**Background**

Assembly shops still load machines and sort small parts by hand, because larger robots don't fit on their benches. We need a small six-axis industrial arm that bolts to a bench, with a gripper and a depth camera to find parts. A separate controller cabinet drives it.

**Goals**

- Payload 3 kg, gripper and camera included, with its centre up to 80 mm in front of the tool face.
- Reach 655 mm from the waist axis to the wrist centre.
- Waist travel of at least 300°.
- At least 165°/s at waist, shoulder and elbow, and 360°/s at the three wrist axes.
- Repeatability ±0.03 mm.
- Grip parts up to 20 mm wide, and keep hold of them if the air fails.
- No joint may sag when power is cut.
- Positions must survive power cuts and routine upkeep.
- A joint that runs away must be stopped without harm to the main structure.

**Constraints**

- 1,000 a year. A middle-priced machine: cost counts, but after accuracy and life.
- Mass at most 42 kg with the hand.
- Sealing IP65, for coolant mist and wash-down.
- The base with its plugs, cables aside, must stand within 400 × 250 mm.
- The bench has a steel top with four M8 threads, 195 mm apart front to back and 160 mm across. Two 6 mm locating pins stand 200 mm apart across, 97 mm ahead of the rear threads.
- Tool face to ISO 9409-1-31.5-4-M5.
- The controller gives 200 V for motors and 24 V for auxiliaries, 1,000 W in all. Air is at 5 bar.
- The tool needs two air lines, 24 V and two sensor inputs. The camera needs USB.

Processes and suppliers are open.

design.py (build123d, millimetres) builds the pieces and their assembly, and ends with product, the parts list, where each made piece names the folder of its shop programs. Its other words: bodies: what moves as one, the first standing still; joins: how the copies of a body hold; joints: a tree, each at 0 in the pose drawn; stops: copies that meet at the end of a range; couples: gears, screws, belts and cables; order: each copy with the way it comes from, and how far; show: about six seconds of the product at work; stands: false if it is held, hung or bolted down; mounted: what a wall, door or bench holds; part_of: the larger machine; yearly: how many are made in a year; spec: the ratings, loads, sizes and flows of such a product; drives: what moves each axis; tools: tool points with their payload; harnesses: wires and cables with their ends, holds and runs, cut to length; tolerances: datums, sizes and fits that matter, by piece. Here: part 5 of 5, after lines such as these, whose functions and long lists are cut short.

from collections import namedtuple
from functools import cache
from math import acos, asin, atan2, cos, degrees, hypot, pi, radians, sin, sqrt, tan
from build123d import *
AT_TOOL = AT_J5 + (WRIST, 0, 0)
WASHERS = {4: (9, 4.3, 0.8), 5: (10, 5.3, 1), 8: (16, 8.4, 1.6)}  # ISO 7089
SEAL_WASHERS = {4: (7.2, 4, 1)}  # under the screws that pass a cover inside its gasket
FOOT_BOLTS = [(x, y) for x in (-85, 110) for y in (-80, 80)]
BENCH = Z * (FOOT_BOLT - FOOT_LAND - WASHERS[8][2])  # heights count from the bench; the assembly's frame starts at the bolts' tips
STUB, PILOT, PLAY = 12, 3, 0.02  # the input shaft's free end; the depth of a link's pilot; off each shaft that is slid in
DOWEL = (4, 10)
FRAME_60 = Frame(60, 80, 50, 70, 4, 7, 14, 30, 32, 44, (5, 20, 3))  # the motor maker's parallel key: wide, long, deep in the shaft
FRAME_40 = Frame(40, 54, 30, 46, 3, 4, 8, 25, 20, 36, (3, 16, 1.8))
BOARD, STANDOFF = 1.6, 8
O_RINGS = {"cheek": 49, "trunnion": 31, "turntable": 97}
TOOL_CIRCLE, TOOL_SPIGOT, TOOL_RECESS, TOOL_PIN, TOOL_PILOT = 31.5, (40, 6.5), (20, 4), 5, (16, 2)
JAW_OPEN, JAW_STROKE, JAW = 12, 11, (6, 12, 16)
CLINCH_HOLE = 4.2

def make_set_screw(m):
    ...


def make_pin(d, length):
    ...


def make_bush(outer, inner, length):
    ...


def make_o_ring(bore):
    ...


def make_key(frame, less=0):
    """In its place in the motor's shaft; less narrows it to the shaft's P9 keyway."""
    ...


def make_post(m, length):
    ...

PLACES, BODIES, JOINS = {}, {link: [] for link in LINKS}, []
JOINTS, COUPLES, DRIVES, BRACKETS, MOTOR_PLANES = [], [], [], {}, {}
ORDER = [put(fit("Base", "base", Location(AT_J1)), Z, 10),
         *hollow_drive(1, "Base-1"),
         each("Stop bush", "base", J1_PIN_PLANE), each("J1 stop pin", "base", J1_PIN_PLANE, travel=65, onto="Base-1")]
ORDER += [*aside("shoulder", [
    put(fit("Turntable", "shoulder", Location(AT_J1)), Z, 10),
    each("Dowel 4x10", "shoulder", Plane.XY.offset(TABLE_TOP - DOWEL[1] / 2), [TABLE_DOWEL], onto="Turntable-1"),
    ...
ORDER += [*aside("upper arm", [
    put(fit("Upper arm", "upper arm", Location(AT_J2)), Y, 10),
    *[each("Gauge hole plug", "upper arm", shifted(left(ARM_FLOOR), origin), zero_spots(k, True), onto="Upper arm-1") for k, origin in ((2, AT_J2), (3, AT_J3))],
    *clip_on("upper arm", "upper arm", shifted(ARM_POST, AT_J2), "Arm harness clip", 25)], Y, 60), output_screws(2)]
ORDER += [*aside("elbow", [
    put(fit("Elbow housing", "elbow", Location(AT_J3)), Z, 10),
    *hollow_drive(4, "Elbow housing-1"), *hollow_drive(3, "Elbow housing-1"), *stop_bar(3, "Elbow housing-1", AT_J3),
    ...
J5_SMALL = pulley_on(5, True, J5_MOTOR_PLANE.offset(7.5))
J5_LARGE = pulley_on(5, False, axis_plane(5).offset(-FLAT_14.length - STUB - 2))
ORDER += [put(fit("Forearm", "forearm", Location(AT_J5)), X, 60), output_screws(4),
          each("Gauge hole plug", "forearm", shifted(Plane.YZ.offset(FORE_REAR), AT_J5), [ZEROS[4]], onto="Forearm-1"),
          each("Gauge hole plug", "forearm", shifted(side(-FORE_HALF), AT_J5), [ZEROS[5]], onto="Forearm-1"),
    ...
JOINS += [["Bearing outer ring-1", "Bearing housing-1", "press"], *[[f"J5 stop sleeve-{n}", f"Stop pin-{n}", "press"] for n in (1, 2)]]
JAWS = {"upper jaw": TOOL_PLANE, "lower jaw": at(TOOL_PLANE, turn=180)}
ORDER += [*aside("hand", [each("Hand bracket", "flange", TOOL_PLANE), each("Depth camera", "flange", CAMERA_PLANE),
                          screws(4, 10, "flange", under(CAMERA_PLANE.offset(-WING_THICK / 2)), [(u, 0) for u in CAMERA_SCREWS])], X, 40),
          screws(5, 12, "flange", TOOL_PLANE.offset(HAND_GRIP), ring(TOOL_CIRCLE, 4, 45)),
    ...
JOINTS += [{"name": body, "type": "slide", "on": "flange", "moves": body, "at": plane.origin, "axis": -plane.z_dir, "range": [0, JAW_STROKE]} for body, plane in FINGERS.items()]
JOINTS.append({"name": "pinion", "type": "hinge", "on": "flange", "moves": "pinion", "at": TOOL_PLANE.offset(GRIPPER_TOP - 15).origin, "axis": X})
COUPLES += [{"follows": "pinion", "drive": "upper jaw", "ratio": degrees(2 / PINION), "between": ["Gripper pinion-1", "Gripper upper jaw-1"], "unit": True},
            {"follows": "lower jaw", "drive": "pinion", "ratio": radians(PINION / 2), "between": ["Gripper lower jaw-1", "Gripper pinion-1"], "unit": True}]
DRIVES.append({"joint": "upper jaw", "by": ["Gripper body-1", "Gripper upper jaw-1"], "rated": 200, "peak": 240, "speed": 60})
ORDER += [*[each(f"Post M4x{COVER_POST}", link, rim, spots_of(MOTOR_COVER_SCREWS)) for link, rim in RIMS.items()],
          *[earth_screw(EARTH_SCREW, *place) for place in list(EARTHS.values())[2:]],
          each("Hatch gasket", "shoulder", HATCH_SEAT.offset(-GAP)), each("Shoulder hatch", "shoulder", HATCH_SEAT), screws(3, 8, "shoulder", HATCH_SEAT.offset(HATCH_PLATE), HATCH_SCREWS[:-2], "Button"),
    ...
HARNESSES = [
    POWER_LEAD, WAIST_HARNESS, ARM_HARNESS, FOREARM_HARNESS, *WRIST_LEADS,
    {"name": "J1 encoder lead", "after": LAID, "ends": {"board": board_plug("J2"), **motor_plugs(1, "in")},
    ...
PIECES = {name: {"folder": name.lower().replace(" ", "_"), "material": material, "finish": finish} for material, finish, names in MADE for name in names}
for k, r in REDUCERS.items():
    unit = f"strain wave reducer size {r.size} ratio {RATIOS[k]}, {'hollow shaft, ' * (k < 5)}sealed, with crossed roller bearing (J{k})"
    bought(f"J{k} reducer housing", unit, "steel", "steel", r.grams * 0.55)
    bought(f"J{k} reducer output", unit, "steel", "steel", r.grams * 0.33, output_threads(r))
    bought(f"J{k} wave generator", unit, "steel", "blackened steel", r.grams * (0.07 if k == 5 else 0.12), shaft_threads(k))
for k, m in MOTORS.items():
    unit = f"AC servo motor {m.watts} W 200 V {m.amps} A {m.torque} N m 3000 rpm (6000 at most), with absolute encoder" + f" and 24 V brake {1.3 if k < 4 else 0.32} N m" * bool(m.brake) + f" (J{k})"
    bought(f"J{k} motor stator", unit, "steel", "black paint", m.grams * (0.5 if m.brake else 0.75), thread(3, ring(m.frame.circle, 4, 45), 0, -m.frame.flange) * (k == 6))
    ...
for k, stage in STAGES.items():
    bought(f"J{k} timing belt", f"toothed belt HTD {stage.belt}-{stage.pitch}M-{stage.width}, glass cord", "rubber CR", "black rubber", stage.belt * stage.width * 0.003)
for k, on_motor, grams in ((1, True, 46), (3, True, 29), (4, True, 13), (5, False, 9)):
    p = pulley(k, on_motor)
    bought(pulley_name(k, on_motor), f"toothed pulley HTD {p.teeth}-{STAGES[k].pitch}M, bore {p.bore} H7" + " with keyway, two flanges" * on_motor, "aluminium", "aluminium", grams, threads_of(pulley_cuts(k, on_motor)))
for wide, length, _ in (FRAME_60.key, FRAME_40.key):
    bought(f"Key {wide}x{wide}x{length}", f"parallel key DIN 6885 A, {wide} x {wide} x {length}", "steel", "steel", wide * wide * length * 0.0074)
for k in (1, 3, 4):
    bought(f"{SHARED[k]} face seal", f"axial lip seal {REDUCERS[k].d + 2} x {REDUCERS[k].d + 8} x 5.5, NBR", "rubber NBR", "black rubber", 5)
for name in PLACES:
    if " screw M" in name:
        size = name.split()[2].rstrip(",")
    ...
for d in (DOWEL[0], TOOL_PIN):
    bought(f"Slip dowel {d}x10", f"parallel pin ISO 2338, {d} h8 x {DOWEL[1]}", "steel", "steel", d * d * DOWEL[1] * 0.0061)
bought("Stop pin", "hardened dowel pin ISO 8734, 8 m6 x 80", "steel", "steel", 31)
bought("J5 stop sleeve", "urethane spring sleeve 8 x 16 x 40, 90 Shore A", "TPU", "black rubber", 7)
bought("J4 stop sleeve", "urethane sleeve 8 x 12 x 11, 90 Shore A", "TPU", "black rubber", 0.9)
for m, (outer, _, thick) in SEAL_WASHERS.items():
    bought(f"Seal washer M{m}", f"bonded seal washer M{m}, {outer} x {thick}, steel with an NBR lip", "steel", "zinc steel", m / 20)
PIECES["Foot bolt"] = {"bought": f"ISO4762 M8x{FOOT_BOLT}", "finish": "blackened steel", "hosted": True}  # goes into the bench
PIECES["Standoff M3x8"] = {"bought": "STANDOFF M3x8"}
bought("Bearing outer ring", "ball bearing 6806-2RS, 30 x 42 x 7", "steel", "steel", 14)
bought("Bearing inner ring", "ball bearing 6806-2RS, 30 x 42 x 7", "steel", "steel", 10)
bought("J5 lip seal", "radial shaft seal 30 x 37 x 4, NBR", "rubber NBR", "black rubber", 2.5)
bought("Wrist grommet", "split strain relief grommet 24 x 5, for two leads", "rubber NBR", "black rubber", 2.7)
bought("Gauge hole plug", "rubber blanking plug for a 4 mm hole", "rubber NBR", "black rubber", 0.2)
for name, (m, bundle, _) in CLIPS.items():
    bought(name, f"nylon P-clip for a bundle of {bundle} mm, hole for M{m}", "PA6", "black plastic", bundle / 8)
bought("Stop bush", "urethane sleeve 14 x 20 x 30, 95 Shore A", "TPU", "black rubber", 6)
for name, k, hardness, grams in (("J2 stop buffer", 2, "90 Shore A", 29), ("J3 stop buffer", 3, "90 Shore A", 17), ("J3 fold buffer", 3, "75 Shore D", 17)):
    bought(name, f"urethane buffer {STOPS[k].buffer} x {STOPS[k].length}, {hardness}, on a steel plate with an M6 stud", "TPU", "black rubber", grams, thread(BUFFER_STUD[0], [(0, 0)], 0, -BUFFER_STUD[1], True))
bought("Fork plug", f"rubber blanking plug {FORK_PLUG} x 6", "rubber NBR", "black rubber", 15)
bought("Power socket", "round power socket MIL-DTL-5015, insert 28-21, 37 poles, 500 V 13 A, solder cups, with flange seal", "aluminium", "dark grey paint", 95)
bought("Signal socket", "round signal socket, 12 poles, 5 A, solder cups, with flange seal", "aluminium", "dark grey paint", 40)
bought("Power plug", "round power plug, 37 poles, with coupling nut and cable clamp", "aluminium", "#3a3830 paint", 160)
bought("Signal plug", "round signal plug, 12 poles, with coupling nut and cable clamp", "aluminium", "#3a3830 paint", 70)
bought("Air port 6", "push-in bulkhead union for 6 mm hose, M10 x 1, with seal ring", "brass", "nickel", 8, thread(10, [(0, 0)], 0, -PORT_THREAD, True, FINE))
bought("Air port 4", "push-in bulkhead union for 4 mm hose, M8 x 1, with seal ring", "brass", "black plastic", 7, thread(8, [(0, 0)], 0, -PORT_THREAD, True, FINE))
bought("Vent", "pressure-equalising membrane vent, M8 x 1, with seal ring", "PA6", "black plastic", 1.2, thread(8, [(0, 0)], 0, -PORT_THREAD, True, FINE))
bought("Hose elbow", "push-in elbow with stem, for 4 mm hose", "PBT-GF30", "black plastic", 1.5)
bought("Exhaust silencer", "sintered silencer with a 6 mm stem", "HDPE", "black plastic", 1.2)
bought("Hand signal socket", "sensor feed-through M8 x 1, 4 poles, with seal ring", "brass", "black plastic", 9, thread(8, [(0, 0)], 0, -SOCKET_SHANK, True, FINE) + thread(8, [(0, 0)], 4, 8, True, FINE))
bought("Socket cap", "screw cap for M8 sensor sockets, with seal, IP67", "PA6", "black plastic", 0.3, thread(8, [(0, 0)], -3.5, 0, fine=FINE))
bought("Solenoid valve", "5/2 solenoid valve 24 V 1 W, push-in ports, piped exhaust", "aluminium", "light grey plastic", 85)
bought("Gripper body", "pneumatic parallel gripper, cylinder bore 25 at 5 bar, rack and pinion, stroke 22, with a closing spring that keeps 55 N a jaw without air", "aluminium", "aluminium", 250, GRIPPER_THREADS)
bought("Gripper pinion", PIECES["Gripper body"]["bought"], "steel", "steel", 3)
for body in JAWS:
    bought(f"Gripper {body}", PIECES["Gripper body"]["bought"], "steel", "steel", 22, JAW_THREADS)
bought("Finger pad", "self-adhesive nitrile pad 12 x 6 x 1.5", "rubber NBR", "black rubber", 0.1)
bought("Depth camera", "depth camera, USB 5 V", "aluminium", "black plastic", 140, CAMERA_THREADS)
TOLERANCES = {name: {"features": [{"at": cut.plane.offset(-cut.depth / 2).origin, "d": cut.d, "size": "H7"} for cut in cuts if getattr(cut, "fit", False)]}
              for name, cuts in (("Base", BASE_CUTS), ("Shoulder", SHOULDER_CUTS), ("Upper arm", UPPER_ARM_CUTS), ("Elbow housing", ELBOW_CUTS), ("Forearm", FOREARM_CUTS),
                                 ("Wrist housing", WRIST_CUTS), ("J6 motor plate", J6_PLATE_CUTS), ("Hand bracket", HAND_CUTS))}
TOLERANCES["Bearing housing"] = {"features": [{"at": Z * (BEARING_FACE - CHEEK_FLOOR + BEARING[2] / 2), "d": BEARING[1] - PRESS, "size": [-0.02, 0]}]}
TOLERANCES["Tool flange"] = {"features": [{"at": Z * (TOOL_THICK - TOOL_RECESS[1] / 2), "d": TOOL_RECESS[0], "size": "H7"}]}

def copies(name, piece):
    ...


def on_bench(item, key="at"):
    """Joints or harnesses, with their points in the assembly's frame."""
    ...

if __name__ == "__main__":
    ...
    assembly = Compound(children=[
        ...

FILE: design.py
        *copies("Slip dowel 5x10", make_pin(TOOL_PIN - PLAY, DOWEL[1])),  # Slip dowel 5x10
        *copies("Key 3x3x16", make_key(FRAME_40)),  # Key 3x3x16
        *copies("Key 5x5x20", make_key(FRAME_60)),  # Key 5x5x20
        *copies("O-ring 31x1.5", make_o_ring(O_RINGS["trunnion"])),  # O-ring 31x1.5
        *copies("O-ring 49x1.5", make_o_ring(O_RINGS["cheek"])),  # O-ring 49x1.5
        *copies("O-ring 97x1.5", make_o_ring(O_RINGS["turntable"])),  # O-ring 97x1.5
        *copies("Post M3x10", make_post(3, 10)),  # Post M3x10
        *copies("Post M3x20", make_post(3, 20)),  # Post M3x20
        *copies("Post M3x40", make_post(3, 40)),  # Post M3x40
        *copies("Post M3x60", make_post(3, 60)),  # Post M3x60
        *copies("Post M4x25", make_post(4, 25)),  # Post M4x25
        *copies("Post M4x65", make_post(4, 65)),  # Post M4x65
        *copies("Seal washer M4", make_bush(*SEAL_WASHERS[4])),  # Seal washer M4
        *copies("Set screw M3, thread lock", make_set_screw(3)),  # Set screw M3, thread lock
        *copies("Set screw M4, thread lock", make_set_screw(4)),  # Set screw M4, thread lock
        *copies("Set screw M6, thread lock", make_set_screw(6)),  # Set screw M6, thread lock
        *copies("Set screw M8, thread seal", make_set_screw(8)),  # Set screw M8, thread seal
        *copies("Standoff M3x8", make_bush(CLINCH_HOLE, 3, STANDOFF)),  # Standoff M3x8
        *copies("Washer M4", make_bush(*WASHERS[4])),  # Washer M4
        *copies("Washer M5", make_bush(*WASHERS[5])),  # Washer M5
        *copies("Washer M8", make_bush(*WASHERS[8])),  # Washer M8
    ])

product = {
    "name": "Six-axis industrial robot arm, 3 kg, 655 mm reach, with gripper",
    "yearly": 1000,
    "pieces": PIECES,
    "bodies": BODIES,
    "joins": JOINS,
    "joints": on_bench(JOINTS),
    # the hard stops of J1 to J5 lie just past the controller's ranges
    "stops": [{"joint": body, "at": end, "between": [f"Gripper {body}-1", "Gripper body-1"]} for body in JAWS for end in (0, JAW_STROKE)],
    "couples": COUPLES,
    "drives": DRIVES,
    "tools": [{"on": "Tool flange-1", "at": BENCH + AT_TOOL, "payload_kg": 3}],
    "harnesses": on_bench(HARNESSES),
    "tolerances": TOLERANCES,
    "order": ORDER,
    "show": [{"move": {"J1": -35, "J2": 42, "J3": 8, "J5": 40}, "seconds": 1.4},
             {"move": {"upper jaw": JAW_STROKE}, "seconds": 0.3},
             {"move": {"J1": 10, "J2": 0, "J3": -20, "J4": 60, "J5": 45, "J6": -60}, "seconds": 1.3},
             {"move": {"J1": 60, "J2": 35, "J3": 10, "J4": 0, "J5": 45, "J6": 60}, "seconds": 1.3},
             {"move": {"upper jaw": 0}, "seconds": 0.3},
             {"move": {"J1": 0, "J2": 0, "J3": 0, "J5": 0, "J6": 0}, "seconds": 1.4}],
    "stands": False,
    "part_of": "robot cell",
    "mounted": ["Base-1", *[f"Foot bolt-{n + 1}" for n in range(len(FOOT_BOLTS))]],
    "spec": {"grams": 37800, "volts": 200, "watts": 1000, "ip": 65, "mates": [["Tool flange-1", "PCD 31.5"]]},
}
